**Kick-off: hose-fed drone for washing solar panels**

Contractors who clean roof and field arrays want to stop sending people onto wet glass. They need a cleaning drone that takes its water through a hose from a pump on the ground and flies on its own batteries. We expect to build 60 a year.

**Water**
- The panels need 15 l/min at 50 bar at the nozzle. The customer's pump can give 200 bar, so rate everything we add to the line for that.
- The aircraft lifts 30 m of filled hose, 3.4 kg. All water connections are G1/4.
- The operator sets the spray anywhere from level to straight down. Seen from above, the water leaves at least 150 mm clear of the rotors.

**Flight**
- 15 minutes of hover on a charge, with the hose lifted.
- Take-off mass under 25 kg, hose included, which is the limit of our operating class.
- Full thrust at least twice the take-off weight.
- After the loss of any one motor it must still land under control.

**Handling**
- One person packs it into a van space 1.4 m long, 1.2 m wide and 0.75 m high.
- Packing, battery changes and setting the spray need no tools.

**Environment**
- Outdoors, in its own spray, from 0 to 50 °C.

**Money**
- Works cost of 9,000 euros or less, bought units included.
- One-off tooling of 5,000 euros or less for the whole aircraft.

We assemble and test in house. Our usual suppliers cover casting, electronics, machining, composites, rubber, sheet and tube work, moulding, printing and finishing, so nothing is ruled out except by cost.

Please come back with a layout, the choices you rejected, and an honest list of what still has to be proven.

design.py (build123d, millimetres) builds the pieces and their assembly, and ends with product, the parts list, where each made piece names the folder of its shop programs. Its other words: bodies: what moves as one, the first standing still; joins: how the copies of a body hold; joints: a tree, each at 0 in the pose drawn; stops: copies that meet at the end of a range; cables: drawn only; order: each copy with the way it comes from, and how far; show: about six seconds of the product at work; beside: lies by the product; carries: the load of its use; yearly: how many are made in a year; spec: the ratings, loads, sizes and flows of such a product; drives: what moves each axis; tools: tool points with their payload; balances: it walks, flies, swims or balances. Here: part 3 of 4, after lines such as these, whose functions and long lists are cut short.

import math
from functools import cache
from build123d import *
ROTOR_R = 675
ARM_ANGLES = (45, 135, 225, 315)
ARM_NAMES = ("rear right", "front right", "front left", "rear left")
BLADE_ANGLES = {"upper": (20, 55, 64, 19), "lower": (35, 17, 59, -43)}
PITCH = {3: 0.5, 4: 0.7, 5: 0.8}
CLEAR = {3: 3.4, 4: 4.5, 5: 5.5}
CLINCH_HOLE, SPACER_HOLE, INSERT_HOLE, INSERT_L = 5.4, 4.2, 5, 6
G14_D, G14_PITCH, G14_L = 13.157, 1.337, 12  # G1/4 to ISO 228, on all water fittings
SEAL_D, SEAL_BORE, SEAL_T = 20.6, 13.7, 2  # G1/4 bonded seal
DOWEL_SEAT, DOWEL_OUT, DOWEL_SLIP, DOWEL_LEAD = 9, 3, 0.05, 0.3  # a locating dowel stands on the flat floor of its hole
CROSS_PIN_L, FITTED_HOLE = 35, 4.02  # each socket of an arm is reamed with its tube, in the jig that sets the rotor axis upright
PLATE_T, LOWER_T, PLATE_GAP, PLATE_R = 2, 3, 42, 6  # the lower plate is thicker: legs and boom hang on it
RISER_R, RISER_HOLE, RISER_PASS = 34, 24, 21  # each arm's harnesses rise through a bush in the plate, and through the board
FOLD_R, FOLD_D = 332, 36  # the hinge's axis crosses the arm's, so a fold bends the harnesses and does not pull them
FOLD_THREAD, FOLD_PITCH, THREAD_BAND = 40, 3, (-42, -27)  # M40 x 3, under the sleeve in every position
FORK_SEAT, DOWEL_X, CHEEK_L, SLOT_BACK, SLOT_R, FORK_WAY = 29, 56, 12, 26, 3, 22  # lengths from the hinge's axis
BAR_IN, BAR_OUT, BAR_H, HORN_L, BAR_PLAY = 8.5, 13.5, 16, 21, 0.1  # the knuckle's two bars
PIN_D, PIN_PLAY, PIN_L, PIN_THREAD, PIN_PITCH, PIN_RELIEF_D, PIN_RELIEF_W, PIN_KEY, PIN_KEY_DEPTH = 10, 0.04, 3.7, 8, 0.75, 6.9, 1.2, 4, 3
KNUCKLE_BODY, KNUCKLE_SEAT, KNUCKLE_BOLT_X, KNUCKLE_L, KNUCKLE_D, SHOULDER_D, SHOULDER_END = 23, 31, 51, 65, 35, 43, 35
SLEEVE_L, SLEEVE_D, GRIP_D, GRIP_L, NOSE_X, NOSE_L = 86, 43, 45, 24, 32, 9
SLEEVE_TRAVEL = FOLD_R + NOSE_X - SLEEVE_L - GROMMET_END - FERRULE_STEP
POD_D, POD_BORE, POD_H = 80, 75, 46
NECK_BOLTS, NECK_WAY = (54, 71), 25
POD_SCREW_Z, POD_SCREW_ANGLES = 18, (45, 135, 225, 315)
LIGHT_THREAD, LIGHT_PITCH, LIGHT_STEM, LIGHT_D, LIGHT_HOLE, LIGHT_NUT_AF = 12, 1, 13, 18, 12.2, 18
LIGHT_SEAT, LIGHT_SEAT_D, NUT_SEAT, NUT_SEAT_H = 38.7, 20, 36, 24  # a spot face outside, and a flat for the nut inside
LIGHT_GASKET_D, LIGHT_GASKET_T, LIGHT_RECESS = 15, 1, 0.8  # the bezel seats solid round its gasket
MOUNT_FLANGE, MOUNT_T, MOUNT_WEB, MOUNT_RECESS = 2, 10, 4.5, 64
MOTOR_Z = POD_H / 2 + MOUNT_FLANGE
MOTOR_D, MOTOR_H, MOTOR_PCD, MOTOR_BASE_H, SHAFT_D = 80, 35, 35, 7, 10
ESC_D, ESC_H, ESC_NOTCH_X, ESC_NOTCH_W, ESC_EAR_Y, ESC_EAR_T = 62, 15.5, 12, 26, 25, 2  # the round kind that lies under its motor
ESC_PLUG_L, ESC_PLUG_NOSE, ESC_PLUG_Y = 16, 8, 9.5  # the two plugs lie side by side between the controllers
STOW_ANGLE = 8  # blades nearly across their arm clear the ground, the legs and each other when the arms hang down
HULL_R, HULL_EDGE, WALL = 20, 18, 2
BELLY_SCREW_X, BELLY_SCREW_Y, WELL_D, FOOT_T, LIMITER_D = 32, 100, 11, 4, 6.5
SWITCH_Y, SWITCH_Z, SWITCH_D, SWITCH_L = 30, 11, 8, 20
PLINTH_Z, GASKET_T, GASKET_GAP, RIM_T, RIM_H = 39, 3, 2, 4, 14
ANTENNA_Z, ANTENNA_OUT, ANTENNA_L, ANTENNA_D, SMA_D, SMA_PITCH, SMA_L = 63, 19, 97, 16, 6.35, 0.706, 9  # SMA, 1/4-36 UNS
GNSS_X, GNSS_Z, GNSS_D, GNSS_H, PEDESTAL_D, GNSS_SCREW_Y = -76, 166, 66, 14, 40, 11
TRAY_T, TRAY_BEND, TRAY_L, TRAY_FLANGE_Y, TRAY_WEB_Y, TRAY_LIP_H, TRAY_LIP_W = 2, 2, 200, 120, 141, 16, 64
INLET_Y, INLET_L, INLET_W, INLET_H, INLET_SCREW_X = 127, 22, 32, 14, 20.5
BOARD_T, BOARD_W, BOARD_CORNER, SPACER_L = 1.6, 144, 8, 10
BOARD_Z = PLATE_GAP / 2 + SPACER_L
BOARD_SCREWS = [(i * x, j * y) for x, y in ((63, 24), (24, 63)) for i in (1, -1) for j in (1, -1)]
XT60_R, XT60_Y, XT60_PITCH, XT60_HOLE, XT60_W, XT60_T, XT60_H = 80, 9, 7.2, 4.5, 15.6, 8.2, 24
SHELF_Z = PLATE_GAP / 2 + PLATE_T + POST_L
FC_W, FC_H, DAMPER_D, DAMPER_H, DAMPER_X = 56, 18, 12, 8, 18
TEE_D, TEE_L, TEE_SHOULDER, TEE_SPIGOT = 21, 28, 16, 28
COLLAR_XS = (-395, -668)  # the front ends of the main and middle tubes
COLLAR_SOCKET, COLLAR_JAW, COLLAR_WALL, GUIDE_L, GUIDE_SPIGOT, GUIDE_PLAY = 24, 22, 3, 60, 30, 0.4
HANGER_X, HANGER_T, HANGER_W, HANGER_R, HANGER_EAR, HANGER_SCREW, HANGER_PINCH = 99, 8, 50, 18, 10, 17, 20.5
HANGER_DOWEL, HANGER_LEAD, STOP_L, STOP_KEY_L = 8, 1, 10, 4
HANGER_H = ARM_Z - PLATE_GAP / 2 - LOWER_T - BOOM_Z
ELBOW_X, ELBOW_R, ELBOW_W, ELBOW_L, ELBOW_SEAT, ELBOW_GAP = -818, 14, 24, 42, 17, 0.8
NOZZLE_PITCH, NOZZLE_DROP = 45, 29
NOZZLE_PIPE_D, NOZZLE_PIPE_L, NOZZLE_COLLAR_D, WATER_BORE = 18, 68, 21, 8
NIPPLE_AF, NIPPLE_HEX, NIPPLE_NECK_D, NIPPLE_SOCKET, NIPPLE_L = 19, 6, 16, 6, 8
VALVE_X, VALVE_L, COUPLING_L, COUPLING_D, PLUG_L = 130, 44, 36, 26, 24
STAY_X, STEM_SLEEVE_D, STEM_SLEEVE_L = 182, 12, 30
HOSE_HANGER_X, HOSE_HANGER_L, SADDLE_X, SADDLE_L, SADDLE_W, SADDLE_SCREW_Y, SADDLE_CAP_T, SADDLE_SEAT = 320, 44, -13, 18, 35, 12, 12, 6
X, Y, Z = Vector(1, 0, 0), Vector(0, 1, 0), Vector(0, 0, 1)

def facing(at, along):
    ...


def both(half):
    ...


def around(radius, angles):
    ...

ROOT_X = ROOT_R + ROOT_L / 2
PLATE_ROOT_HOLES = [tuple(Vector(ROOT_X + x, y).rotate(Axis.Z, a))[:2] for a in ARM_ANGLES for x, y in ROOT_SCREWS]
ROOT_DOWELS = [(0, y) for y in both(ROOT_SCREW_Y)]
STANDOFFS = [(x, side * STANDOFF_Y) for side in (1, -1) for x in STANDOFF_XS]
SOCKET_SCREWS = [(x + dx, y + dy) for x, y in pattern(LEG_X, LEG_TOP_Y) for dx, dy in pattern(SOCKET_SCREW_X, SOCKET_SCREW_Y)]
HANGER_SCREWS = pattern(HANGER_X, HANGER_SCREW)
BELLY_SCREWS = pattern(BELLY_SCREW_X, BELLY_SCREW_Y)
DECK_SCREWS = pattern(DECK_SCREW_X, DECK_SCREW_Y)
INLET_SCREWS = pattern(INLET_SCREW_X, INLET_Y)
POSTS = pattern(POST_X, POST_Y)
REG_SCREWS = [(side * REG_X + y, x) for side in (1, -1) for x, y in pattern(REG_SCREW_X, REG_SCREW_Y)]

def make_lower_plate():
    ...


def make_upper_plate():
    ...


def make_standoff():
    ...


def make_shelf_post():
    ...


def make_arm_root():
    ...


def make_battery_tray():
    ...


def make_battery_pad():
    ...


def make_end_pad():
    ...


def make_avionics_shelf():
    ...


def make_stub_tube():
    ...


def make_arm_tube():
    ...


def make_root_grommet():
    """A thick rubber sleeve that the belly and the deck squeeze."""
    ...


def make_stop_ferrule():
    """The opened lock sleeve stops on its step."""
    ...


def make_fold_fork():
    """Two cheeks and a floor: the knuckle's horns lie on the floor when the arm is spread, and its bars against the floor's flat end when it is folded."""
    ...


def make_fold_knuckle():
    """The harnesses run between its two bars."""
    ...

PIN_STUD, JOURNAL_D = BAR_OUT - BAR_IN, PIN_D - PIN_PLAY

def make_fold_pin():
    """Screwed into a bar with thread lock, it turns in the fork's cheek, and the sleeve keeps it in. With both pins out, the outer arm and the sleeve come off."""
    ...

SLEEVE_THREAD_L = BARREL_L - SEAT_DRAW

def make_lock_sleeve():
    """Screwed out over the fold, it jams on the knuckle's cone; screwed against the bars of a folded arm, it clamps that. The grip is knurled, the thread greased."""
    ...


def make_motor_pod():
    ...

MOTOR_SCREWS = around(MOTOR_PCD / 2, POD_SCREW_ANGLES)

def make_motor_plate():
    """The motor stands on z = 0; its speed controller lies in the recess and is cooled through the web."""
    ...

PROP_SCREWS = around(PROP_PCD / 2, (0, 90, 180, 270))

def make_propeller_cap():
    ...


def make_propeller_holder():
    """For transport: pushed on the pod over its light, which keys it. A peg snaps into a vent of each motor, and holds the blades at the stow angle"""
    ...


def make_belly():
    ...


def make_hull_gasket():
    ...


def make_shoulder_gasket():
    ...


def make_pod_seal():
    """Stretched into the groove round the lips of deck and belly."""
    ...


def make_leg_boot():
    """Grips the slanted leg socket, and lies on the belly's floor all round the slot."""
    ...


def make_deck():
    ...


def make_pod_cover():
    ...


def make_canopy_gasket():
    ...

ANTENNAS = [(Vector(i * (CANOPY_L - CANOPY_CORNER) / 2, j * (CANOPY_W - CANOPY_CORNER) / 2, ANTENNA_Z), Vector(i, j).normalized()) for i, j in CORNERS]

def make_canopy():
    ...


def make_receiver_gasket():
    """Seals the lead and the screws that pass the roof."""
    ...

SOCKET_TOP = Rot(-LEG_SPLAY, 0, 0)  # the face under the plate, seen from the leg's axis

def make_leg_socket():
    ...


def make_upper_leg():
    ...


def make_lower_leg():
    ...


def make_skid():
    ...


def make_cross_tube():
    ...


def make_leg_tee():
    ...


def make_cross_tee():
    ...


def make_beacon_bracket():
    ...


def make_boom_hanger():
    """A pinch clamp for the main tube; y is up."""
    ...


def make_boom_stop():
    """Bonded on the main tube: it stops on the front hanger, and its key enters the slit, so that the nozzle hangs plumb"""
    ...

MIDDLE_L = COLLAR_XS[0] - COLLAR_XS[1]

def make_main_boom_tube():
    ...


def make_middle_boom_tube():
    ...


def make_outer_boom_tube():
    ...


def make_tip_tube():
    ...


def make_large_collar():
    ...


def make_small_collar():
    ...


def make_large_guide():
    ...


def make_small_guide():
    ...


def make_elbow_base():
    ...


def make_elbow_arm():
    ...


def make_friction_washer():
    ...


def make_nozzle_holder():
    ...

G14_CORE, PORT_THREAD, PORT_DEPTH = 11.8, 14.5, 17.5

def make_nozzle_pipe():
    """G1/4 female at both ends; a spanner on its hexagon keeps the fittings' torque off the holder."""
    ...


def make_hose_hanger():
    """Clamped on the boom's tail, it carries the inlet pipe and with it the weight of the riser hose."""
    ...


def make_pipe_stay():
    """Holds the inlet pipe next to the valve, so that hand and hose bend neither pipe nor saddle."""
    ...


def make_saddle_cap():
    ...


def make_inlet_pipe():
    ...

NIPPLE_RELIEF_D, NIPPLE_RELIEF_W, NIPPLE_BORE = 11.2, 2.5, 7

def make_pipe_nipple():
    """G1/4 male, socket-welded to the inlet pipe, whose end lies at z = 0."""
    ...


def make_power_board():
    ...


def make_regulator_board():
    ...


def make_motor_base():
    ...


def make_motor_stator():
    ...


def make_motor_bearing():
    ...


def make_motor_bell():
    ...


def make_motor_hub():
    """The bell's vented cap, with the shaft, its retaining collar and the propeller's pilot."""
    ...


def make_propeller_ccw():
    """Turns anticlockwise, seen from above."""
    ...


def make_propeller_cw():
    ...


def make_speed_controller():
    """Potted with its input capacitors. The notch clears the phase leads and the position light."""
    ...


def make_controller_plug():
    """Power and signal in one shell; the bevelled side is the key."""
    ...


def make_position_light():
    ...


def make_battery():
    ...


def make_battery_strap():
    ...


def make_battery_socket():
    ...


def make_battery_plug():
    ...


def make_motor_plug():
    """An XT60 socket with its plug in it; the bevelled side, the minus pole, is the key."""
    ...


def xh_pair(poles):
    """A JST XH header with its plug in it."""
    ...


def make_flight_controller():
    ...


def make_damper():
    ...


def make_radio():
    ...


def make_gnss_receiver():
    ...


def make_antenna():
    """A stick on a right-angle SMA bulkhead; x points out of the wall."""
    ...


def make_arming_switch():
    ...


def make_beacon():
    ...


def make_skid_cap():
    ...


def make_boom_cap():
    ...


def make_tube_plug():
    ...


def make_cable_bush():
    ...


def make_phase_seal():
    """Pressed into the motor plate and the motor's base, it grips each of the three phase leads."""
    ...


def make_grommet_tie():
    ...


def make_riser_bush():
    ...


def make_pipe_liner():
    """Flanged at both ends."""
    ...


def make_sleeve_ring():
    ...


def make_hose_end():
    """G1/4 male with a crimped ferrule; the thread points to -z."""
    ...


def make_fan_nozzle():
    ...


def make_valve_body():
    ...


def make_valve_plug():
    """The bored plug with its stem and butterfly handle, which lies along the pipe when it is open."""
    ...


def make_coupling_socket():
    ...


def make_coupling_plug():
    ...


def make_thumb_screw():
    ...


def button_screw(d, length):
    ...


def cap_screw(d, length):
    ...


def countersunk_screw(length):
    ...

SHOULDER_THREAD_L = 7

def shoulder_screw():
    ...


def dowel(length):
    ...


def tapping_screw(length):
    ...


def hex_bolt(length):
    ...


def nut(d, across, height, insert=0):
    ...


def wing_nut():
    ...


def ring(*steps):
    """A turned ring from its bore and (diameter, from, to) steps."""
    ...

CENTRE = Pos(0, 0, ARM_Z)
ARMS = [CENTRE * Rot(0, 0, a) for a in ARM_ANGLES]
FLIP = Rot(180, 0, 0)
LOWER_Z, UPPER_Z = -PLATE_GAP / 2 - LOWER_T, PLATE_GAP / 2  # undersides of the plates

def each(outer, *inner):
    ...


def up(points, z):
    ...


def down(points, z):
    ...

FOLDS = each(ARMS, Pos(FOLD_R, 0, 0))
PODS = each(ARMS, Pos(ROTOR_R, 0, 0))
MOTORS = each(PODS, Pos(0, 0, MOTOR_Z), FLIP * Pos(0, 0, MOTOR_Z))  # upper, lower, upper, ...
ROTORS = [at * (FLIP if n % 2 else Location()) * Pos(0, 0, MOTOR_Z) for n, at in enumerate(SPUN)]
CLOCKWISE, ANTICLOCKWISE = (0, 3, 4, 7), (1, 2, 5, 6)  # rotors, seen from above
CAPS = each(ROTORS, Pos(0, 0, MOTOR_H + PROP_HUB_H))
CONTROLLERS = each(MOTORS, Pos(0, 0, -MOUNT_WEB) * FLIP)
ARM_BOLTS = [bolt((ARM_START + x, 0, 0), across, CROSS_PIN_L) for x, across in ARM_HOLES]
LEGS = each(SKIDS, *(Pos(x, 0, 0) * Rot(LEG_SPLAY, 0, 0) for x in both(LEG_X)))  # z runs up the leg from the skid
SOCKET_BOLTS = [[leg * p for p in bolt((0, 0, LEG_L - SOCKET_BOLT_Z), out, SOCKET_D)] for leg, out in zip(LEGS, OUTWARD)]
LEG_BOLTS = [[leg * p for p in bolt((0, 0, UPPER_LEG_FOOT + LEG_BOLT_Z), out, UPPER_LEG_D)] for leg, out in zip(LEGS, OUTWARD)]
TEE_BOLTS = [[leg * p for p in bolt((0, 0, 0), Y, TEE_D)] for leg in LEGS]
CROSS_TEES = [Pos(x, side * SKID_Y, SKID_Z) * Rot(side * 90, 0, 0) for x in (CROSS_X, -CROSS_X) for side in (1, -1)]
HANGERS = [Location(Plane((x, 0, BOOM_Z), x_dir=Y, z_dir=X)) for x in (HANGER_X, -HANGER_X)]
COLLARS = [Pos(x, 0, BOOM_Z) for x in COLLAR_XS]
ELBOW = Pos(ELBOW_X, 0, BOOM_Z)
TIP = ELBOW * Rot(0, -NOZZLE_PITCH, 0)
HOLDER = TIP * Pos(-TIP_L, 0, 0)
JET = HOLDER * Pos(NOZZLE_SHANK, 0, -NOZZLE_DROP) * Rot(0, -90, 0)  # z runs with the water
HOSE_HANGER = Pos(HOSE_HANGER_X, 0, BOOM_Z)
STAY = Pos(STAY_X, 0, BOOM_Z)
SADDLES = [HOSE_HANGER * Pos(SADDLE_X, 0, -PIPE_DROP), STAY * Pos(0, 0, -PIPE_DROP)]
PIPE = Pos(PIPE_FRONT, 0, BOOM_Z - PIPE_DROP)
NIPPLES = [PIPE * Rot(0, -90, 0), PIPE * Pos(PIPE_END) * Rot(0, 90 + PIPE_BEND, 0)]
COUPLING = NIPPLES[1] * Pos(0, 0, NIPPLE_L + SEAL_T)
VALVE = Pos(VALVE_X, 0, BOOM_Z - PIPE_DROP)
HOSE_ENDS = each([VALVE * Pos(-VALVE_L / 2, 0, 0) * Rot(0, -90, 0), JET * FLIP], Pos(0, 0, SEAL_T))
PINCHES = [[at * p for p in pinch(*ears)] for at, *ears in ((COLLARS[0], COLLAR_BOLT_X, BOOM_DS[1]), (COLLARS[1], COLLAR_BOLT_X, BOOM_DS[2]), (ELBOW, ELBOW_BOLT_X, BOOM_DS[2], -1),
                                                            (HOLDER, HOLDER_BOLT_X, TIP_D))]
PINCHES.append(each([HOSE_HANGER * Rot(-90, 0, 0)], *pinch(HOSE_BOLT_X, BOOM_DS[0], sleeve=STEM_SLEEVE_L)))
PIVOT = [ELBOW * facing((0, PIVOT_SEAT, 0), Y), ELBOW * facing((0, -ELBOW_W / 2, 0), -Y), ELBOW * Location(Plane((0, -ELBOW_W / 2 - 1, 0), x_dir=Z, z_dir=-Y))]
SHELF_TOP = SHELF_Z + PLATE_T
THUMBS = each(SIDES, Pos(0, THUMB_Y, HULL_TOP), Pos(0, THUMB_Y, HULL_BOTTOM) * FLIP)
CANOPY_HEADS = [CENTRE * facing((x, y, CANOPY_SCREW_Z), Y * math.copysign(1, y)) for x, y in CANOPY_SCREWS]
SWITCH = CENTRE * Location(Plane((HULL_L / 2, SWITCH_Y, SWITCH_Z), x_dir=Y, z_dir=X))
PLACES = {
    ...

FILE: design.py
    "Friction washer": [ELBOW * facing((0, -0.5, 0), Y)],
    "Elbow arm": [TIP],
    "Tip tube": [HOLDER],
    "Tube plug": [HOLDER * facing((0, 0, 0), -X)],
    "Nozzle holder": [HOLDER],
    "Nozzle pipe": [JET],
    "Fan nozzle": [JET * Pos(0, 0, NOZZLE_PIPE_L)],
    "Hose end": HOSE_ENDS,
    "Hose hanger": [HOSE_HANGER],
    "Pipe stay": [STAY],
    "Saddle cap": SADDLES,
    "Pipe liner": each(SADDLES, facing((0, 0, 0), X)),
    "Inlet pipe": [PIPE],
    "Pipe nipple": NIPPLES,
    "Bonded seal": each(NIPPLES, Pos(0, 0, NIPPLE_L)) + each(HOSE_ENDS, FLIP),
    "Valve body": [VALVE],
    "Valve plug": [VALVE],
    "Coupling socket": [COUPLING],
    "Coupling plug": [COUPLING],
    # fasteners
    "Lower frame screw, thread lock": down(PLATE_ROOT_HOLES, LOWER_Z) + up(SOCKET_SCREWS + HANGER_SCREWS, LOWER_Z + LOWER_T),
    "Upper frame screw, thread lock": up(PLATE_ROOT_HOLES + STANDOFFS, UPPER_Z + PLATE_T) + down(POSTS, UPPER_Z) + up(POSTS, SHELF_TOP),
    "Tray screw, thread lock": down(STANDOFFS, LOWER_Z - TRAY_T),
    "Shell screw, thread lock": down(BELLY_SCREWS, LOWER_Z - FOOT_T) + up(DECK_SCREWS, UPPER_Z + PLATE_T + FOOT_T) + CANOPY_HEADS,
    "Compression limiter": up(BELLY_SCREWS, LOWER_Z - FOOT_T) + up(DECK_SCREWS, UPPER_Z + PLATE_T),
    "Clinch nut": up(BELLY_SCREWS, LOWER_Z + LOWER_T) + down(DECK_SCREWS, UPPER_Z),
    "Insert": each(THUMBS, Pos(0, 0, -WALL)) + each(CANOPY_HEADS, Pos(0, 0, -RIM_T)) + each(SADDLES, *(Pos(0, y, 0) * FLIP for y in both(SADDLE_SCREW_Y))),
    "Thumb screw": THUMBS,
    "Board spacer": up(BOARD_SCREWS, UPPER_Z) + up(REG_SCREWS, SHELF_Z),
    "Board screw, thread lock": up(BOARD_SCREWS, BOARD_Z + BOARD_T) + up(REG_SCREWS, SHELF_Z + SPACER_L + BOARD_T),
    "Inlet screw, thread lock": up(INLET_SCREWS, UPPER_Z + PLATE_T),
    "GNSS screw, nylon patch": down([(GNSS_X, y) for y in both(GNSS_SCREW_Y)], GNSS_Z - FOOT_T),
    "Antenna nut": [CENTRE * facing(at - out * RIM_T, -out) for at, out in ANTENNAS],
    "Switch nut": [SWITCH * Pos(0, 0, -WALL) * FLIP],
    "Light nut": each(PODS, Location(Plane((NUT_SEAT, 0, 0), x_dir=Z, z_dir=-X))),
    "Root dowel": each(ARMS, *(facing((ROOT_X, y, side * (PLATE_GAP / 2 - DOWEL_SEAT)), Z * side) for side in (1, -1) for _, y in ROOT_DOWELS)),
    "Hanger dowel": each(HANGERS, *(facing((x, HANGER_H - DOWEL_SEAT, 0), Y) for x in both(HANGER_DOWEL))),
    "Root pin": each(ARMS, Pos(ROOT_X, 0, -CROSS_PIN_L / 2)),
    "Arm bolt": each(ARMS, *(head for head, _ in ARM_BOLTS)),
    "Arm lock nut": each(ARMS, *(seat for _, seat in ARM_BOLTS)),
    "Fold pin": each(FOLDS, *(facing(way * BAR_OUT, way) for way in (Y, -Y))),
    "Fork dowel": each(FOLDS, Pos(-DOWEL_X, 0, -CROSS_PIN_L / 2)),
    "Pod screw, thread lock": each(MOTORS, *(facing(Vector(x, y, POD_SCREW_Z - MOTOR_Z), Vector(x, y)) for x, y in around(POD_D / 2, POD_SCREW_ANGLES))),
    "Motor screw, thread lock": each(MOTORS, *(Pos(x, y, -MOUNT_WEB) * FLIP for x, y in MOTOR_SCREWS)),
    "Controller screw, thread lock": each(CONTROLLERS, *(Pos(0, y, ESC_EAR_T) for y in both(ESC_EAR_Y))),
    "Propeller screw, thread lock": each(CAPS, *(Pos(x, y, PLATE_T) for x, y in PROP_SCREWS)),
    "Socket bolt": [head for head, _ in SOCKET_BOLTS],
    "Leg bolt": [head for head, _ in LEG_BOLTS + TEE_BOLTS],
    "Leg lock nut": [seat for _, seat in LEG_BOLTS + TEE_BOLTS + SOCKET_BOLTS],
    "Tee screw": each(CROSS_TEES, Pos(0, 0, -TEE_D / 2) * FLIP),
    "Hanger screw, thread lock": each(HANGERS, facing((HANGER_PINCH, -HANGER_EAR, 0), -Y)),
    "Saddle screw, thread lock": each(SADDLES, *(Pos(0, y, -SADDLE_SEAT) * FLIP for y in both(SADDLE_SCREW_Y))),
    "Pinch bolt": [head for head, _, _ in PINCHES[:4]],
    "Hose hanger bolt": [PINCHES[4][0]],
    "Stem sleeve": [PINCHES[4][1] * Pos(0, 0, -STEM_SLEEVE_L)],
    "Pivot bolt": PIVOT[:1],
    "Washer": [washer for _, washer, _ in PINCHES + [PIVOT]],
    "Wing nut": [seat for _, _, seat in PINCHES + [PIVOT]],
}


def copies(name, shape):
    return [place * shape for place in PLACES[name]]


if __name__ == "__main__":
    assembly = Compound(children=[
        *copies("Lower plate", make_lower_plate()),  # Lower plate
        *copies("Upper plate", make_upper_plate()),  # Upper plate
        *copies("Standoff", make_standoff()),  # Standoff
        *copies("Battery tray", make_battery_tray()),  # Battery tray
        *copies("Battery pad", make_battery_pad()),  # Battery pad
        *copies("End pad", make_end_pad()),  # End pad
        *copies("Battery", make_battery()),  # Battery
        *copies("Battery strap", make_battery_strap()),  # Battery strap
        *copies("Battery socket", make_battery_socket()),  # Battery socket
        *copies("Battery plug", make_battery_plug()),  # Battery plug
        *copies("Power board", make_power_board()),  # Power board
        *copies("Motor plug", make_motor_plug()),  # Motor plug
        *copies("Lead plug", xh_pair(2)),  # Lead plug
        *copies("Avionics plug", xh_pair(3)),  # Avionics plug
        *copies("Shelf post", make_shelf_post()),  # Shelf post
        *copies("Avionics shelf", make_avionics_shelf()),  # Avionics shelf
        *copies("Regulator board", make_regulator_board()),  # Regulator board
        *copies("Damper", make_damper()),  # Damper
        *copies("Flight controller", make_flight_controller()),  # Flight controller
        *copies("Control receiver", make_radio()),  # Control receiver
        *copies("Telemetry radio", make_radio()),  # Telemetry radio
        *copies("Belly", make_belly()),  # Belly
        *copies("Deck", make_deck()),  # Deck
        *copies("Hull gasket", make_hull_gasket()),  # Hull gasket
        *copies("Shoulder gasket", make_shoulder_gasket()),  # Shoulder gasket
        *copies("Leg boot", make_leg_boot()),  # Leg boot
        *copies("Pod seal", make_pod_seal()),  # Pod seal
        *copies("Pod cover", make_pod_cover()),  # Pod cover
        *copies("Canopy gasket", make_canopy_gasket()),  # Canopy gasket
        *copies("Canopy", make_canopy()),  # Canopy
        *copies("Receiver gasket", make_receiver_gasket()),  # Receiver gasket
        *copies("GNSS receiver", make_gnss_receiver()),  # GNSS receiver
        *copies("Antenna", make_antenna()),  # Antenna
        *copies("Arming switch", make_arming_switch()),  # Arming switch
        *copies("Arm root", make_arm_root()),  # Arm root
        *copies("Stub tube", make_stub_tube()),  # Stub tube
        *copies("Root grommet", make_root_grommet()),  # Root grommet
        *copies("Grommet tie", make_grommet_tie()),  # Grommet tie
        *copies("Stop ferrule", make_stop_ferrule()),  # Stop ferrule
        *copies("Fold fork", make_fold_fork()),  # Fold fork
        *copies("Sleeve ring", make_sleeve_ring()),  # Sleeve ring
        *copies("Lock sleeve", make_lock_sleeve()),  # Lock sleeve
        *copies("Fold knuckle", make_fold_knuckle()),  # Fold knuckle
        *copies("Arm tube", make_arm_tube()),  # Arm tube
        *copies("Motor pod", make_motor_pod()),  # Motor pod
        *copies("Motor plate", make_motor_plate()),  # Motor plate
        *copies("Speed controller", make_speed_controller()),  # Speed controller
        *copies("Controller plug", make_controller_plug()),  # Controller plug
        *copies("Riser bush", make_riser_bush()),  # Riser bush
        *copies("Cable bush", make_cable_bush()),  # Cable bush
        *copies("Phase seal", make_phase_seal()),  # Phase seal
        *copies("Light gasket", ring(LIGHT_THREAD, (LIGHT_GASKET_D, 0, LIGHT_GASKET_T))),  # Light gasket
        *copies("Position light", make_position_light()),  # Position light
        *copies("Motor base", make_motor_base()),  # Motor base
        *copies("Motor stator", make_motor_stator()),  # Motor stator
        *copies("Motor bearing", make_motor_bearing()),  # Motor bearing
        *copies("Motor bell", make_motor_bell()),  # Motor bell
        *copies("Motor hub", make_motor_hub()),  # Motor hub
        *copies("Propeller CW", make_propeller_cw()),  # Propeller CW
        *copies("Propeller CCW", make_propeller_ccw()),  # Propeller CCW
        *copies("Propeller cap", make_propeller_cap()),  # Propeller cap
        *copies("Propeller holder", make_propeller_holder()),  # Propeller holder
        *copies("Leg socket", make_leg_socket()),  # Leg socket
        *copies("Upper leg", make_upper_leg()),  # Upper leg
        *copies("Lower leg", make_lower_leg()),  # Lower leg
        *copies("Leg tee", make_leg_tee()),  # Leg tee
        *copies("Skid", make_skid()),  # Skid
        *copies("Cross tee", make_cross_tee()),  # Cross tee
        *copies("Cross tube", make_cross_tube()),  # Cross tube
        *copies("Skid cap", make_skid_cap()),  # Skid cap
        *copies("Beacon bracket", make_beacon_bracket()),  # Beacon bracket
        *copies("Remote ID beacon", make_beacon()),  # Remote ID beacon
        *copies("Boom hanger", make_boom_hanger()),  # Boom hanger
        *copies("Main boom tube", make_main_boom_tube()),  # Main boom tube
        *copies("Boom stop", make_boom_stop()),  # Boom stop
        *copies("Boom cap", make_boom_cap()),  # Boom cap
        *copies("Large collar", make_large_collar()),  # Large collar
        *copies("Large guide", make_large_guide()),  # Large guide
        *copies("Middle boom tube", make_middle_boom_tube()),  # Middle boom tube
        *copies("Small collar", make_small_collar()),  # Small collar
        *copies("Small guide", make_small_guide()),  # Small guide
        *copies("Outer boom tube", make_outer_boom_tube()),  # Outer boom tube
        *copies("Elbow base", make_elbow_base()),  # Elbow base
        *copies("Friction washer", make_friction_washer()),  # Friction washer
        *copies("Elbow arm", make_elbow_arm()),  # Elbow arm
        *copies("Tip tube", make_tip_tube()),  # Tip tube
        *copies("Tube plug", make_tube_plug()),  # Tube plug
        *copies("Nozzle holder", make_nozzle_holder()),  # Nozzle holder
        *copies("Nozzle pipe", make_nozzle_pipe()),  # Nozzle pipe
        *copies("Fan nozzle", make_fan_nozzle()),  # Fan nozzle
        *copies("Hose end", make_hose_end()),  # Hose end
        *copies("Hose hanger", make_hose_hanger()),  # Hose hanger
        *copies("Pipe stay", make_pipe_stay()),  # Pipe stay
        *copies("Saddle cap", make_saddle_cap()),  # Saddle cap
        *copies("Pipe liner", make_pipe_liner()),  # Pipe liner
        *copies("Inlet pipe", make_inlet_pipe()),  # Inlet pipe
        *copies("Pipe nipple", make_pipe_nipple()),  # Pipe nipple
        *copies("Bonded seal", ring(SEAL_BORE, (SEAL_D, 0, SEAL_T))),  # Bonded seal
        *copies("Valve body", make_valve_body()),  # Valve body
        *copies("Valve plug", make_valve_plug()),  # Valve plug
        *copies("Coupling socket", make_coupling_socket()),  # Coupling socket
        *copies("Coupling plug", make_coupling_plug()),  # Coupling plug
        *copies("Lower frame screw, thread lock", button_screw(4, 10)),  # Lower frame screw, thread lock
        *copies("Upper frame screw, thread lock", button_screw(4, 10)),  # Upper frame screw, thread lock
        *copies("Tray screw, thread lock", button_screw(4, 12)),  # Tray screw, thread lock
        *copies("Shell screw, thread lock", button_screw(4, 10)),  # Shell screw, thread lock
        *copies("Compression limiter", ring(CLEAR[4], (LIMITER_D + 0.08, 0, FOOT_T))),  # Compression limiter
        *copies("Clinch nut", ring(4, (5.4, -0.9, 0), (7.9, 0, 2))),  # Clinch nut

        *copies("Insert", ring(4, (INSERT_HOLE, -INSERT_L, 0))),  # Insert
        *copies("Thumb screw", make_thumb_screw()),  # Thumb screw
        *copies("Board spacer", ring(3, (SPACER_HOLE, 0, SPACER_L))),  # Board spacer
        *copies("Board screw, thread lock", button_screw(3, 6)),  # Board screw, thread lock
        *copies("Inlet screw, thread lock", button_screw(3, 8)),  # Inlet screw, thread lock
        *copies("GNSS screw, nylon patch", button_screw(3, 10)),  # GNSS screw, nylon patch
        *copies("Antenna nut", nut(SMA_D, 8, 2)),  # Antenna nut
        *copies("Switch nut", nut(SWITCH_D, 13, 4)),  # Switch nut
        *copies("Light nut", nut(LIGHT_THREAD, LIGHT_NUT_AF, 6)),  # Light nut
        *copies("Root dowel", dowel(DOWEL_SEAT + DOWEL_OUT)),  # Root dowel
        *copies("Hanger dowel", dowel(DOWEL_SEAT + DOWEL_OUT)),  # Hanger dowel
        *copies("Root pin", dowel(CROSS_PIN_L)),  # Root pin
        *copies("Arm bolt", shoulder_screw()),  # Arm bolt
        *copies("Arm lock nut", nut(3, 5.5, 2.4, 1.6)),  # Arm lock nut
        *copies("Fold pin", make_fold_pin()),  # Fold pin
        *copies("Fork dowel", dowel(CROSS_PIN_L)),  # Fork dowel
        *copies("Pod screw, thread lock", button_screw(3, 8)),  # Pod screw, thread lock
        *copies("Motor screw, thread lock", countersunk_screw(10)),  # Motor screw, thread lock
        *copies("Controller screw, thread lock", button_screw(3, 6)),  # Controller screw, thread lock
        *copies("Propeller screw, thread lock", button_screw(3, 16)),  # Propeller screw, thread lock
        *copies("Socket bolt", cap_screw(3, 35)),  # Socket bolt
        *copies("Leg bolt", cap_screw(3, 30)),  # Leg bolt
        *copies("Leg lock nut", nut(3, 5.5, 2.4, 1.6)),  # Leg lock nut
        *copies("Tee screw", tapping_screw(32)),  # Tee screw
        *copies("Hanger screw, thread lock", cap_screw(4, 20)),  # Hanger screw, thread lock
        *copies("Saddle screw, thread lock", button_screw(4, 12)),  # Saddle screw, thread lock
        *copies("Pinch bolt", hex_bolt(30)),  # Pinch bolt
        *copies("Hose hanger bolt", hex_bolt(60)),  # Hose hanger bolt
        *copies("Stem sleeve", ring(5.3, (STEM_SLEEVE_D, 0, STEM_SLEEVE_L))),  # Stem sleeve
        *copies("Pivot bolt", hex_bolt(30)),  # Pivot bolt
        *copies("Washer", ring(5.3, (10, 0, 1))),  # Washer
        *copies("Wing nut", wing_nut()),  # Wing nut
    ])


# ================================================================ product
ANODISED, NYLON, WHITE, STEEL = "black anodised", "#1d1d1f plastic", "#f1f1ee paint", "stainless steel"
ALLOY, STRONG_ALLOY, STAINLESS = "aluminium 6061-T6", "aluminium 7075-T6", "stainless steel 316"
MOTOR = "brushless outrunner motor 80 x 35, 12S, 110 KV, 1300 W, sensorless, IP55, coated windings, sealed bearings"  # 1,300 W at the shaft, 35 A
VALVE_NAME = "mini ball valve G1/4, stainless, 250 bar, with butterfly handle and stops"
COUPLING_NAME = "quick coupling G1/4, stainless, 350 bar"


def made(name, material, finish, **more):
    return {name: {"folder": name.lower().replace(" ", "_"), "material": material, "finish": finish, **more}}


def unit(name, sold_as, finish, grams, material="PA6", **more):
    return {name: {"bought": sold_as, "finish": finish, "material": material, "grams": grams, **more}}


def thread(male, d, pitch, start, end):
    return {"male": male, "d": d, "pitch": pitch, "from": list(start), "to": list(end)}


def g14(male, start, end):
    return thread(male, G14_D, G14_PITCH, start, end)


STANDARD = {
    "Lower frame screw, thread lock": "ISO7380 M4x10", "Upper frame screw, thread lock": "ISO7380 M4x10", "Tray screw, thread lock": "ISO7380 M4x12",
    "Shell screw, thread lock": "ISO7380 M4x10", "Clinch nut": "CLINCH M4", "Board spacer": "STANDOFF M3x10", "Board screw, thread lock": "ISO7380 M3x6", "GNSS screw, nylon patch": "ISO7380 M3x10",
    "Inlet screw, thread lock": "ISO7380 M3x8", "Light nut": "ISO4035 M12x1", "Root dowel": "ISO2338 4x12", "Hanger dowel": "ISO2338 4x12",
    "Switch nut": "ISO4035 M8x0.75", "Root pin": "ISO2338 4x35", "Arm lock nut": "ISO10511 M3",
    "Fork dowel": "ISO2338 4x35", "Pod screw, thread lock": "ISO7380 M3x8", "Motor screw, thread lock": "ISO10642 M4x10", "Controller screw, thread lock": "ISO7380 M3x6",
    "Propeller screw, thread lock": "ISO7380 M3x16", "Socket bolt": "ISO4762 M3x35", "Leg bolt": "ISO4762 M3x30", "Leg lock nut": "ISO10511 M3", "Tee screw": "TAPPING 2.9x32",
    "Hanger screw, thread lock": "ISO4762 M4x20", "Saddle screw, thread lock": "ISO7380 M4x12", "Pinch bolt": "ISO4017 M5x30", "Hose hanger bolt": "ISO4017 M5x60",
    "Pivot bolt": "ISO4017 M5x30", "Washer": "ISO7089 M5",
}

PIECES = {name: {"bought": size, "material": STAINLESS, "finish": STEEL} for name, size in STANDARD.items()}
PIECES["Insert"] = {"bought": "INSERT M4x6"}
PIECES["Sleeve ring"] = {"bought": "ORING 37x1.5", "material": "rubber NBR"}
for name in ("Lower plate", "Upper plate", "Avionics shelf", "Standoff", "Shelf post", "Arm root", "Stub tube", "Arm tube", "Motor pod", "Motor plate", "Propeller cap",
             "Leg socket", "Upper leg", "Lower leg", "Cross tube", "Boom hanger", "Middle boom tube", "Outer boom tube", "Large guide", "Small guide", "Tip tube"):
    PIECES |= made(name, ALLOY, ANODISED)
for name in ("Leg tee", "Cross tee", "Beacon bracket", "Large collar", "Small collar", "Elbow base", "Elbow arm", "Nozzle holder", "Hose hanger", "Pipe stay", "Saddle cap",
             "Boom stop", "Propeller holder"):
    PIECES |= made(name, "PA12", NYLON)
for name in ("Belly", "Deck", "Pod cover", "Canopy"):
    PIECES |= made(name, "PA12", WHITE)
for name in ("Battery pad", "End pad", "Canopy gasket", "Receiver gasket", "Hull gasket", "Shoulder gasket", "Pod seal", "Leg boot"):  # closed-cell EPDM
    PIECES |= made(name, "foam", "black rubber")
for piece in (
    made("Fold fork", ALLOY, ANODISED, threads=[thread(True, FOLD_THREAD, FOLD_PITCH, *((x, 0, 0) for x in THREAD_BAND))]),
    made("Lock sleeve", STRONG_ALLOY, ANODISED, threads=[thread(False, FOLD_THREAD, FOLD_PITCH, (0, 0, 0), (SLEEVE_THREAD_L, 0, 0))]),
    made("Fold knuckle", ALLOY, ANODISED, threads=[thread(False, PIN_THREAD, PIN_PITCH, (0, side * BAR_OUT, 0), (0, side * BAR_IN, 0)) for side in (1, -1)]),
    made("Fold pin", STAINLESS, STEEL, threads=[thread(True, PIN_THREAD, PIN_PITCH, (0, 0, -PIN_RELIEF_W), (0, 0, -PIN_STUD))]),
    made("Skid", STRONG_ALLOY, ANODISED),
    made("Main boom tube", STRONG_ALLOY, ANODISED),
    made("Stop ferrule", ALLOY, "#a8925c anodised"),
    made("Battery tray", "aluminium 5052-H32", ANODISED),
    made("Root grommet", "rubber EPDM", "black rubber"),
    made("Friction washer", "rubber EPDM", "black rubber"),
    made("Nozzle pipe", STAINLESS, STEEL, threads=[g14(False, (0, 0, 0), (0, 0, PORT_THREAD)), g14(False, (0, 0, NOZZLE_PIPE_L), (0, 0, NOZZLE_PIPE_L - PORT_THREAD))]),
    made("Inlet pipe", STAINLESS, "black paint"),
    made("Pipe nipple", STAINLESS, "black paint", threads=[g14(True, (0, 0, NIPPLE_L + NIPPLE_RELIEF_W), (0, 0, NIPPLE_L + G14_L))]),
    made("Power board", "FR4", "green"),
    made("Regulator board", "FR4", "green"),
    unit("Motor base", MOTOR, "aluminium", 70, ALLOY, threads=[thread(False, 4, PITCH[4], (x, y, 0), (x, y, MOTOR_BASE_H)) for x, y in MOTOR_SCREWS]),
    unit("Motor stator", MOTOR, "copper", 190, "electrical steel M270-35A"),
    unit("Motor bearing", MOTOR, STEEL, 5, "stainless steel 420"),
    unit("Motor bell", MOTOR, "blackened steel", 100, "stainless steel 430"),
    unit("Motor hub", MOTOR, "aluminium", 60, ALLOY, threads=[thread(False, 3, PITCH[3], (x, y, MOTOR_H), (x, y, MOTOR_H - 7)) for x, y in PROP_SCREWS]),
    unit("Propeller CW", "carbon propeller 28 x 9.2 inch, clockwise", NYLON, 95, "PA6-GF30"),
    unit("Propeller CCW", "carbon propeller 28 x 9.2 inch, anticlockwise", NYLON, 95, "PA6-GF30"),
    unit("Speed controller", "round brushless speed controller (ESC) 12S 60 A, potted, with input capacitors, current limit, telemetry and a 5 V output", NYLON, 70, ALLOY),
    unit("Controller plug", "XT60 plug 60 A with signal pins, keyed", "#d9a51c plastic", 5),
    unit("Position light", "LED position light 5 V 1 W, M12 x 1, sealed", "clear", 6, "PC", threads=[thread(True, LIGHT_THREAD, LIGHT_PITCH, (0, 0, 0), (0, 0, -LIGHT_STEM))]),
    unit("Battery", "hard-cased smart lithium battery pack 12S 44.4 V 13 Ah 15C, with protection board, thermistor, CAN data lead and 200 A fuse", "#2c3138 plastic", 2750),
    unit("Battery strap", "hook-and-loop battery strap 20 mm", NYLON, 9, "fabric"),
    unit("Battery socket", "sealed anti-spark battery socket 200 A with 4 signal pins, keyed, panel type", "#d9a51c plastic", 26,
         threads=[thread(False, 3, PITCH[3], (x, 0, INLET_H / 2), (x, 0, 0)) for x in both(INLET_SCREW_X)]),
    unit("Battery plug", "sealed anti-spark battery plug 200 A with 4 signal pins, keyed", "#d9a51c plastic", 24),
    unit("Motor plug", "XT60 connector pair 60 A, keyed", "#d9a51c plastic", 8),
    unit("Lead plug", "JST XH connector pair, 2 poles, 3 A, keyed", "white plastic", 1),
    unit("Avionics plug", "JST XH connector pair, 3 poles, 3 A, keyed", "white plastic", 1),
    unit("Flight controller", "cased flight controller 5 V 3 W, three IMUs, barometer, 8 motor outputs, two power inputs with voltage sensing, two CAN ports", "#30343a plastic", 75),
    unit("Damper", "self-adhesive gel damper 12 x 8", "#4f86c6 rubber", 1, "silicone"),
    unit("Control receiver", "radio control receiver 2.4 GHz, 5 V 1 W, two antenna sockets", NYLON, 25),
    unit("Telemetry radio", "telemetry radio 868 MHz, 5 V 2 W, two antenna sockets", NYLON, 30),
    unit("GNSS receiver", "RTK GNSS receiver with compass, 5 V 1 W", NYLON, 55, "ASA", threads=[thread(False, 3, PITCH[3], (0, y, 0), (0, y, 8)) for y in both(GNSS_SCREW_Y)]),
    unit("Antenna", "stick antenna on a sealed right-angle SMA bulkhead", NYLON, 18, "ASA", threads=[thread(True, SMA_D, SMA_PITCH, (0, 0, 0), (-SMA_L, 0, 0))]),
    unit("Antenna nut", "SMA bulkhead nut 1/4-36, serrated", "brass", 0.4, "brass C360", threads=[thread(False, SMA_D, SMA_PITCH, (0, 0, 0), (0, 0, 2))]),
    unit("Arming switch", "push button switch 8 mm, IP67, 5 V", STEEL, 5, STAINLESS, threads=[thread(True, SWITCH_D, 0.75, (0, 0, 0), (0, 0, -10))]),
    unit("Remote ID beacon", "self-contained remote ID beacon, sealed, with whip", NYLON, 25, "ASA"),
    unit("Skid cap", "rubber end cap for 16 mm tube", "black rubber", 6, "rubber EPDM"),
    unit("Boom cap", "rubber end cap for 26 mm tube", "black rubber", 9, "rubber EPDM"),
    unit("Tube plug", "rubber plug for 22 x 1 tube", "black rubber", 2, "rubber EPDM"),
    unit("Cable bush", "rubber cable bush for a 13 hole", "black rubber", 0.3, "rubber EPDM"),
    unit("Riser bush", "rubber cable bush for a 24 hole", "black rubber", 0.8, "rubber EPDM"),
    unit("Pipe liner", "rubber clamp liner for 12 pipe, slit", "black rubber", 2, "rubber EPDM"),
    unit("Phase seal", "rubber cable seal for a 13 hole, with three 3.4 holes", "black rubber", 1, "rubber EPDM"),
    unit("Light gasket", "rubber sealing washer 12 x 15 x 1", "black rubber", 0.1, "rubber EPDM"),
    unit("Grommet tie", "cable tie 7.6 mm, weatherproof", NYLON, 3),
    unit("Arm bolt", "shoulder screw 4 x 35, M3, ground shank", STEEL, 4.6, STAINLESS, threads=[thread(True, 3, PITCH[3], (0, 0, -CROSS_PIN_L), (0, 0, -CROSS_PIN_L - SHOULDER_THREAD_L))]),
    unit("Stem sleeve", "spacer sleeve 12 x 5.3 x 30", ANODISED, 7, ALLOY),
    unit("Wing nut", "wing nut DIN 315 M5, with nylon insert", STEEL, 4, STAINLESS, threads=[thread(False, 5, PITCH[5], (0, 0, 0), (0, 0, 6.5))]),
    unit("Bonded seal", "bonded seal G1/4, stainless ring with FKM lip, self-centring", STEEL, 2.5, STAINLESS),
    unit("Compression limiter", "compression limiter for M4, 6.5 x 4, knurled", STEEL, 0.5, STAINLESS),
    unit("Thumb screw", "knurled thumb screw DIN 653 M4 x 8, with locking patch", STEEL, 6, STAINLESS, threads=[thread(True, 4, PITCH[4], (0, 0, 0), (0, 0, -8))]),
    unit("Hose end", "crimped hose end G1/4 male, DN6, 250 bar", STEEL, 35, STAINLESS, threads=[g14(True, (0, 0, 0), (0, 0, -G14_L))]),
    unit("Fan nozzle", "flat fan nozzle R1/4, 40 degrees, 15 l/min at 50 bar", STEEL, 22, STAINLESS,
         threads=[g14(True, (0, 0, 0), (0, 0, -G14_L))]),  # a taper thread, sealed with PTFE tape and turned until the fan lies across; drawn parallel
    unit("Valve body", VALVE_NAME, "blackened steel", 70, STAINLESS, threads=[g14(False, (x, 0, 0), (x - math.copysign(G14_L + 1, x), 0, 0)) for x in both(VALVE_L / 2)]),
    unit("Valve plug", VALVE_NAME, NYLON, 15, STAINLESS),
    unit("Coupling socket", COUPLING_NAME, "blackened steel", 75, STAINLESS, threads=[g14(False, (0, 0, 0), (0, 0, G14_L + 1))]),
    unit("Coupling plug", COUPLING_NAME, "blackened steel", 30, STAINLESS),
):
    PIECES |= piece


def named(name, *numbers):
    """The copies of a piece with those numbers, counted from 0; all of them if none is given."""
    return [f"{name}-{n + 1}" for n in numbers or range(len(PLACES[name]))]


def one(name, number=0):
    return named(name, number)[0]


def share(name, k, parts):
    """The numbers of the k-th of so many equal shares of a piece's copies."""
    count = len(PLACES[name]) // parts
    return range(k * count, (k + 1) * count)


def shares(names, k, parts):
    return [copy for name in names for copy in named(name, *share(name, k, parts))]


def point(place, at=(0, 0, 0)):
    return [round(v, 3) for v in (place * Pos(at)).position]


def heading(place, way=Z):
    return [round(v, 6) for v in (place * Pos(way)).position - place.position]


# ---------------------------------------------------------------- bodies, joints and drives
ROTOR_NAMES = [f"{arm} {deck} rotor" for arm in ARM_NAMES for deck in ("upper", "lower")]
PROPELLERS = [one("Propeller CW" if n in CLOCKWISE else "Propeller CCW", n // 2) for n in range(8)]
ARM_PIECES = ("Fold knuckle", "Fold pin", "Sleeve ring", "Arm tube", "Motor pod", "Position light", "Light gasket", "Light nut", "Arm bolt", "Arm lock nut", "Motor plate", "Phase seal",
              "Speed controller", "Controller plug", "Motor base", "Motor stator", "Motor bearing", "Pod screw, thread lock", "Motor screw, thread lock", "Controller screw, thread lock")

UNLOCKED = -360 * SLEEVE_TRAVEL / FOLD_PITCH
CLAMPED = -360 * (NOSE_X + BAR_H / 2) / FOLD_PITCH  # the sleeve against the bars of the folded arm
STOWED = {f"{arm} {deck} rotor": (ARM_ANGLES[k] - angles[k]) % 180 - 90 + (STOW_ANGLE if deck == "lower" else -STOW_ANGLE)  # where the propeller holders keep the rotors
          for k, arm in enumerate(ARM_NAMES) for deck, angles in BLADE_ANGLES.items()}

BODIES, JOINTS, STOPS, DRIVES = {"frame": ["Lower plate-1"]}, [], [], []
for k, arm in enumerate(ARM_NAMES):
    BODIES[f"{arm} arm"] = shares(ARM_PIECES, k, 4)
    BODIES[f"{arm} sleeve"] = named("Lock sleeve", k)
    blades = {rotor: STOWED[rotor] for rotor in ROTOR_NAMES[2 * k:2 * k + 2]}
    JOINTS += [
        {"name": f"{arm} lock", "type": "screw", "on": "frame", "moves": f"{arm} sleeve", "at": point(FOLDS[k]), "axis": heading(FOLDS[k], X), "pitch": FOLD_PITCH, "range": [UNLOCKED, 0],
         "holds_by": [one("Sleeve ring", k), one("Lock sleeve", k)]},
        {"name": f"{arm} fold", "type": "hinge", "on": "frame", "moves": f"{arm} arm", "at": point(FOLDS[k]), "axis": heading(FOLDS[k], Y), "range": [0, 90],
         "after": {f"{arm} lock": UNLOCKED, **blades}, "holds_by": [one("Lock sleeve", k), one("Fold knuckle", k)]},
    ]
    STOPS += [{"joint": f"{arm} lock", "at": at, "between": [one("Lock sleeve", k), one(other, k)]} for at, other in ((0, "Fold knuckle"), (UNLOCKED, "Stop ferrule"))]
    STOPS += [{"joint": f"{arm} fold", "at": at, "between": [one("Fold knuckle", k), one("Fold fork", k)]} for at in (0, 90)]
for n, rotor in enumerate(ROTOR_NAMES):
    BODIES[rotor] = shares(("Motor bell", "Motor hub", "Propeller cap", "Propeller screw, thread lock"), n, 8) + [PROPELLERS[n]]
    JOINTS.append({"name": rotor, "type": "hinge", "on": f"{ARM_NAMES[n // 2]} arm", "moves": rotor, "at": point(ROTORS[n]), "axis": [0, 0, 1]})
    # direct drive: 1.1 N m at 2,400 rpm in hover, 3 N m at full throttle
    DRIVES.append({"joint": rotor, "by": [one("Motor stator", n), one("Motor bell", n)], "rated": 2, "peak": 3, "speed": 4000 * 6})


def clamp_set(n, bolt_name="Pinch bolt"):
    return [one(bolt_name, n if bolt_name == "Pinch bolt" else 0), one("Washer", n), one("Wing nut", n)]


MIDDLE_TRAVEL = MIDDLE_L - COLLAR_JAW - COLLAR_SOCKET
OUTER_TRAVEL = COLLAR_XS[1] - COLLAR_JAW - ELBOW_X - ELBOW_L
BODIES |= {
    "middle boom": ["Middle boom tube-1", "Large guide-1", "Small collar-1", *clamp_set(1)],
    "outer boom": ["Outer boom tube-1", "Small guide-1", "Elbow base-1", "Friction washer-1", *clamp_set(2), *clamp_set(5, "Pivot bolt")],
    "nozzle": ["Elbow arm-1", "Tip tube-1", "Tube plug-1", "Nozzle holder-1", "Nozzle pipe-1", "Fan nozzle-1", "Hose end-2", "Bonded seal-4", *clamp_set(3)],
    "valve plug": ["Valve plug-1"],
}
JOINTS += [  # while their collars are open, the round sections can also twist
    {"name": "middle boom", "type": "slide", "on": "frame", "moves": "middle boom", "at": point(COLLARS[0]), "axis": [1, 0, 0], "range": [0, MIDDLE_TRAVEL],
     "holds_by": ["Large collar-1", "Middle boom tube-1"]},
    {"name": "outer boom", "type": "slide", "on": "middle boom", "moves": "outer boom", "at": point(COLLARS[1]), "axis": [1, 0, 0], "range": [0, OUTER_TRAVEL],
     "holds_by": ["Small collar-1", "Outer boom tube-1"]},
    {"name": "nozzle pitch", "type": "hinge", "on": "outer boom", "moves": "nozzle", "at": point(ELBOW), "axis": [0, 1, 0], "range": [NOZZLE_PITCH - 90, NOZZLE_PITCH + 90],
     "holds_by": ["Friction washer-1", "Elbow arm-1"]},
    {"name": "valve", "type": "hinge", "on": "frame", "moves": "valve plug", "at": point(VALVE), "axis": [0, 1, 0], "range": [0, 90], "holds_by": ["Valve body-1", "Valve plug-1"]},  # set on the ground
]
STOPS += [
    {"joint": "middle boom", "at": 0, "between": ["Large guide-1", "Large collar-1"]},
    {"joint": "middle boom", "at": MIDDLE_TRAVEL, "between": ["Small collar-1", "Large collar-1"]},
    {"joint": "outer boom", "at": 0, "between": ["Small guide-1", "Small collar-1"]},
    {"joint": "outer boom", "at": OUTER_TRAVEL, "between": ["Elbow base-1", "Small collar-1"]},
    *({"joint": "nozzle pitch", "at": NOZZLE_PITCH + turn, "between": ["Elbow arm-1", "Elbow base-1"]} for turn in both(90)),
]


# ---------------------------------------------------------------- joins
def joined(first, second, how):
    """Joins each copy of the first piece to the copy of the second in whose share it lies."""
    count, others = len(PLACES[first]), len(PLACES[second])
    return [[one(first, n), one(second, n * others // count), how] for n in range(count)]


JOINS = [join for pair in (
    # epoxy
    ("Stub tube", "Arm root", "glue"), ("Stop ferrule", "Stub tube", "glue"), ("Fold fork", "Stub tube", "glue"), ("Arm tube", "Fold knuckle", "glue"), ("Motor pod", "Arm tube", "glue"),
    ("Lower leg", "Leg tee", "glue"), ("Upper leg", "Lower leg", "glue"), ("Cross tee", "Cross tube", "glue"),
    ("Large collar", "Main boom tube", "glue"), ("Small collar", "Middle boom tube", "glue"), ("Large guide", "Middle boom tube", "glue"), ("Small guide", "Outer boom tube", "glue"),
    ("Boom stop", "Main boom tube", "glue"), ("Tip tube", "Elbow arm", "glue"), ("Nozzle pipe", "Nozzle holder", "glue"),
    # self-adhesive backs, or foam tape that is not drawn
    ("Battery pad", "Battery tray", "glue"), ("End pad", "Battery tray", "glue"), ("Canopy gasket", "Deck", "glue"), ("Receiver gasket", "Canopy", "glue"),
    ("Damper", "Avionics shelf", "glue"), ("Damper", "Flight controller", "glue"), ("Control receiver", "Avionics shelf", "glue"), ("Telemetry radio", "Avionics shelf", "glue"),
    ("Remote ID beacon", "Beacon bracket", "glue"), ("Hull gasket", "Belly", "glue"), ("Shoulder gasket", "Belly", "glue"),
    # 0.012 to 0.032 tight, with retaining compound
    ("Fork dowel", "Fold fork", "press"), ("Root pin", "Arm root", "press"), ("Root dowel", "Arm root", "press"), ("Hanger dowel", "Boom hanger", "press"),
    # rubber, pushed on or in by hand
    ("Root grommet", "Stub tube", "press"), ("Skid cap", "Skid", "press"), ("Boom cap", "Main boom tube", "press"), ("Tube plug", "Tip tube", "press"),
    ("Leg boot", "Leg socket", "press"), ("Phase seal", "Motor plate", "press"), ("Cable bush", "Avionics shelf", "press"),
    ("Pipe liner", "Inlet pipe", "press"),  # slit, and pressed on by its saddle and cap
    ("Battery plug", "Battery socket", "press"), ("Controller plug", "Speed controller", "press"),  # held by contacts or a latch, and pulled by hand
    ("Boom hanger", "Main boom tube", "clamp"), ("Hose hanger", "Main boom tube", "clamp"), ("Elbow base", "Outer boom tube", "clamp"), ("Nozzle holder", "Tip tube", "clamp"),
    ("Pipe nipple", "Inlet pipe", "weld"),  # TIG, purged; the front one is tacked with the valve tight on it, so that the handle points sideways
    ("Battery strap", "Battery", "tie"), ("Battery strap", "Battery tray", "tie"),  # closed by hook and loop
    ("Grommet tie", "Root grommet", "tie"),
    ("Motor plug", "Power board", "solder"), ("Avionics plug", "Regulator board", "solder"),  # of these pairs, and of the lead plugs, only the socket is soldered
) for join in joined(*pair)]
JOINS += [["Beacon bracket-1", "Cross tube-1", "glue"]]
for name, hosts, how in (
    ("Clinch nut", ["Lower plate-1"] * 4 + ["Upper plate-1"] * 4, "press"),  # self-clinching, as the board spacers are
    ("Compression limiter", ["Belly-1"] * 4 + ["Deck-1"] * 4, "press"),
    ("Board spacer", ["Upper plate-1"] * 8 + ["Avionics shelf-1"] * 8, "press"),
    ("Insert", ["Deck-1", "Belly-1"] * 2 + ["Deck-1"] * 4 + ["Hose hanger-1"] * 2 + ["Pipe stay-1"] * 2, "press"),  # knurled, and melted in
    ("Riser bush", ["Upper plate-1"] * 4 + ["Avionics shelf-1"] * 4, "press"),
    ("Lead plug", ["Power board-1"] * 2 + named("Regulator board"), "solder"),
):
    JOINS += [[copy, host, how] for copy, host in zip(named(name), hosts)]


# ---------------------------------------------------------------- order of assembly
def put(name, numbers=(), way=Z, travel=30):
    """Steps for these copies, which come from that way in their own coordinates; those that come alike share a step."""
    steps = {}
    for n in numbers or range(len(PLACES[name])):
        steps.setdefault(tuple(heading(PLACES[name][n], way)), []).append(one(name, n))
    return [{"put": some, "from": list(start), "travel": travel} for start, some in steps.items()]


def first(name, n=0):
    return [{"put": [one(name, n)]}]


def group(name, steps, way, travel):
    return [{"group": name, "steps": steps}, {"put": [f"@{name}"], "from": list(way), "travel": travel}]


def pinch_steps(n, bolt_name="Pinch bolt", travel=35):
    sleeve = put("Stem sleeve", travel=travel) if bolt_name == "Hose hanger bolt" else []
    return put(bolt_name, [n if bolt_name == "Pinch bolt" else 0], Z, travel) + sleeve + put("Washer", [n], Z, travel) + put("Wing nut", [n], Z, travel)


def motor_steps(n):
    def mine(name, way=Z, travel=20):
        return put(name, share(name, n, 8), way, travel)

    motor = shares(("Motor base", "Motor stator", "Motor bearing", "Motor bell", "Motor hub"), n, 8)
    steps = first("Motor plate", n) + put("Phase seal", [n], Z, 15) + [{"put": motor, "from": heading(MOTORS[n]), "travel": 20}]
    steps += mine("Motor screw, thread lock") + mine("Speed controller") + mine("Controller screw, thread lock")
    steps += [{"put": named("Controller plug", n), "path": [heading(CONTROLLERS[n], X * -(ESC_PLUG_NOSE + 0.5)), heading(CONTROLLERS[n], Z * 15)]}]
    return group(ROTOR_NAMES[n].replace("rotor", "motor"), steps, heading(MOTORS[n]), 30) + mine("Pod screw, thread lock")


def arm_steps(k):
    """An arm is built whole in a jig, from the pod inward. Its outer part can be changed on the aircraft, by the two fold pins."""
    def mine(name, way=Z, travel=15):
        return put(name, share(name, k, 4), way, travel)

    steps = first("Arm tube", k) + mine("Fold knuckle", -X, 50) + mine("Motor pod", X, 50) + mine("Arm bolt", Z, 45) + mine("Arm lock nut") + mine("Sleeve ring", -Z, 60)
    steps += mine("Light gasket") + mine("Position light") + mine("Light nut", Z, 10)
    steps += mine("Fold fork", -X, 40) + mine("Fold pin") + mine("Stub tube", -X, 70) + mine("Fork dowel", Z, 40)
    steps += mine("Lock sleeve", -X, 310) + mine("Stop ferrule", -X, 190) + mine("Root grommet", X, 160) + [{"put": named("Grommet tie", k), "in_place": "tied"}]
    steps += mine("Arm root", -X, 60) + mine("Root pin", Z, 45) + mine("Root dowel")
    return group(f"{ARM_NAMES[k]} arm", steps + motor_steps(2 * k) + motor_steps(2 * k + 1), Z, 80)


def side_frame_steps(k):
    legs = (2 * k, 2 * k + 1)
    steps = first("Skid", k) + put("Leg tee", legs[:1], -X, 280) + put("Leg tee", legs[1:], X, 280) + put("Leg bolt", [4 + n for n in legs], Z, 35)
    steps += put("Leg lock nut", [4 + n for n in legs], Z, 15) + put("Lower leg", legs, Z, 35) + put("Upper leg", legs, Z, 50) + put("Leg bolt", legs, Z, 35) + put("Leg lock nut", legs, Z, 15)
    return group(("right", "left")[k] + " skid", steps, heading(LEGS[legs[0]], -Z), 70)


def cross_steps(k):
    steps = first("Cross tube", k) + (put("Beacon bracket", [0], -Y, 215) if k == 0 else []) + put("Cross tee", (2 * k, 2 * k + 1), -Z, 35)
    return group(("rear", "front")[k] + " cross tube", steps, (X, -X)[k], 140)


FRAME_SCREWS, UPPER_SCREWS, BOARD_SCREW = "Lower frame screw, thread lock", "Upper frame screw, thread lock", "Board screw, thread lock"
ORDER = [
    *first("Lower plate"), *put("Clinch nut", range(4)), *put("Leg socket", way=Plane(SOCKET_TOP).z_dir * -1),
    *[step for k in range(2) for step in group(f"hanger {k + 1}", [*first("Boom hanger", k), *put("Hanger dowel", share("Hanger dowel", k, 2))], -Z, 30)], *put(FRAME_SCREWS, range(16, 36)),
    *[{"put": named("Leg boot", n), "from": heading(leg, -Z), "travel": 40} for n, leg in enumerate(LEGS)],
    *[step for k in range(4) for step in arm_steps(k)], *put(FRAME_SCREWS, range(16)),
    *put("Standoff"), *put("Battery tray", way=Y, travel=40), *put("Tray screw, thread lock"), *put("Battery pad"), *put("End pad", travel=10),
    *group("upper plate", [*first("Upper plate"), *put("Clinch nut", range(4, 8)), *put("Board spacer", range(8), -Z), *put("Shelf post"), *put(UPPER_SCREWS, range(24, 28)),
                           *put("Battery socket", way=-Z), *put("Inlet screw, thread lock"), *put("Riser bush", range(4))], Z, 40),
    *put(UPPER_SCREWS, range(24)),
    *group("power board", [*first("Power board"), *put("Motor plug"), *put("Lead plug", range(2))], Z, 70), *put(BOARD_SCREW, range(8)),
    *group("shelf", [*first("Avionics shelf"), *put("Board spacer", range(8, 16), -Z), *put("Cable bush"), *put("Riser bush", range(4, 8))], Z, 30), *put(UPPER_SCREWS, range(28, 32)),
    *[step for k in range(2) for step in group(f"regulator {k + 1}", [*first("Regulator board", k), *put("Lead plug", [2 + k]), *put("Avionics plug", [k])], Z, 30)], *put(BOARD_SCREW, range(8, 16)),
    *put("Damper"), *put("Flight controller"), *put("Control receiver"), *put("Telemetry radio"),
    *group("belly", [*first("Belly"), *put("Insert", (1, 3), Z, 10), *put("Compression limiter", range(4), Z, 10), *put("Hull gasket"), *put("Shoulder gasket")], -Z, 130),
    *put("Shell screw, thread lock", range(4), Z, 60),
    *group("deck", [*first("Deck"), *put("Insert", (0, 2, 4, 5, 6, 7), Z, 10), *put("Compression limiter", range(4, 8), -Z, 10),
                     *put("Arming switch"), *put("Switch nut", travel=25), *put("Canopy gasket")], Z, 130), *put("Shell screw, thread lock", range(4, 8)),
    *group("canopy", [*first("Canopy"), *put("Receiver gasket"), *put("GNSS receiver"), *put("GNSS screw, nylon patch"), *put("Antenna", way=X, travel=15), *put("Antenna nut", travel=15)], Z, 90), *put("Shell screw, thread lock", range(8, 12)),
    *side_frame_steps(0), *side_frame_steps(1), *put("Socket bolt", travel=40), *put("Leg lock nut", range(8, 12), Z, 15),
    *cross_steps(0), *cross_steps(1), *put("Tee screw", travel=40), *put("Skid cap"), *put("Remote ID beacon"),
    *group("boom", [
        *first("Middle boom tube"),
        *group("outer boom", [*first("Outer boom tube"), *put("Small guide", way=X, travel=40)], -X, 70),
        *put("Small collar", way=-X, travel=170), *pinch_steps(1), *put("Large collar", way=X, travel=30), *put("Large guide", way=X, travel=40), *pinch_steps(0),
        *put("Main boom tube", way=X, travel=70), *put("Boom stop", way=X, travel=660), *put("Elbow base", way=-X), *pinch_steps(2),
        *group("nozzle", [*first("Elbow arm"), *put("Tip tube", way=-X), *put("Nozzle holder", way=-X), *pinch_steps(3), *put("Tube plug"), *put("Nozzle pipe"), *put("Fan nozzle"),
                          *put("Bonded seal", [3], -Z, 5), *put("Hose end", [1], Z, 15), *put("Friction washer", travel=5)], -Y, 30),
        *pinch_steps(5, "Pivot bolt")], -X, 660),
    *put("Hanger screw, thread lock"),
    *group("pipe stay", [*first("Pipe stay"), *put("Insert", (10, 11), Z, 10)], X, 370),
    *group("hose hanger", [*first("Hose hanger"), *put("Insert", (8, 9), Z, 10)], X, 240), *pinch_steps(4, "Hose hanger bolt", 65), *put("Boom cap"),
    *group("inlet", [*first("Inlet pipe"), *put("Pipe nipple", travel=10), *put("Bonded seal", (0, 1), Z, 15),
                     {"put": ["Valve body-1", "Valve plug-1"], "from": [-1, 0, 0], "travel": 20}, *put("Bonded seal", [2], -Z, 5), *put("Hose end", [0], Z, 15),
                     {"put": ["Coupling socket-1", "Coupling plug-1"], "from": heading(COUPLING), "travel": 20}, {"put": named("Pipe liner"), "in_place": "opened"}], -Z, 30),
    *put("Saddle cap", way=-Z), *put("Saddle screw, thread lock"),
    *put("Battery", way=Y, travel=100), {"put": named("Battery strap"), "in_place": "tied"}, *put("Battery plug", way=Y, travel=50),
    {"put": named("Pod seal"), "in_place": "opened"}, *put("Pod cover", way=Y, travel=95), *put("Thumb screw"),
    *[{"put": [PROPELLERS[n]], "from": heading(ROTORS[n]), "travel": 30} for n in range(8)], *put("Propeller cap"), *put("Propeller screw, thread lock"),
    *put("Propeller holder", way=-X),
]


# ---------------------------------------------------------------- cables
def run(place, body, *stations):
    return [[body, point(place, at), heading(place, Vector(way).normalized())] for at, way in stations]


def hop(start, end, top):
    """Stations of a lead that rises from one plug, arches over and comes down on another."""
    start, end = Vector(start), Vector(end)
    middle = (start + end) / 2
    return (start, Z), ((middle.X, middle.Y, top), (end.X - start.X, end.Y - start.Y, 0)), (end, -Z)


def cable(d, colour, *runs):
    return {"d": d, "finish": f"{colour} rubber", "through": [station for stations in runs for station in stations]}


HARNESS_D, SIGNAL_D, MAIN_D, LEAD_D = 7.5, 2, 6, 3
BEND_R = (XT60_R - RISER_R) / 2  # of a harness: over the power board, into the root, and in the fold
LANE, FOLD_LANE, SIGNAL_OFF = 6, 4, 6  # from the arm's axis, beside the cross pins and between the knuckle's bars; a signal lead's place beside its harness
PLUG_TOP, FC_TOP = BOARD_Z + BOARD_T + XT60_H, SHELF_TOP + DAMPER_H + FC_H
LOOP_Z = FC_TOP + 22


def along_arm(k, side, off):
    """From the root to a speed controller's plug: beside the upright pins, through the hinge's axis, and over or under the neck's bolts."""
    inner = [(RISER_R + BEND_R, FOLD_LANE + 1), (ROOT_X, LANE), (FOLD_R - DOWEL_X, LANE), (FOLD_R - BEND_R, FOLD_LANE)]
    outer = [(FOLD_R + BEND_R, FOLD_LANE), (FOLD_R + KNUCKLE_BOLT_X, LANE)]
    return run(ARMS[k], "frame", *(((r, side * y, off), X) for r, y in inner)) + run(
        ARMS[k], f"{ARM_NAMES[k]} arm", *(((r, side * y, off), X) for r, y in outer), *(((ROTOR_R - x, -off, side * LANE), X) for x in NECK_BOLTS[::-1]),
        ((ROTOR_R - ESC_PLUG_L, side * ESC_PLUG_Y - off, 0), X))
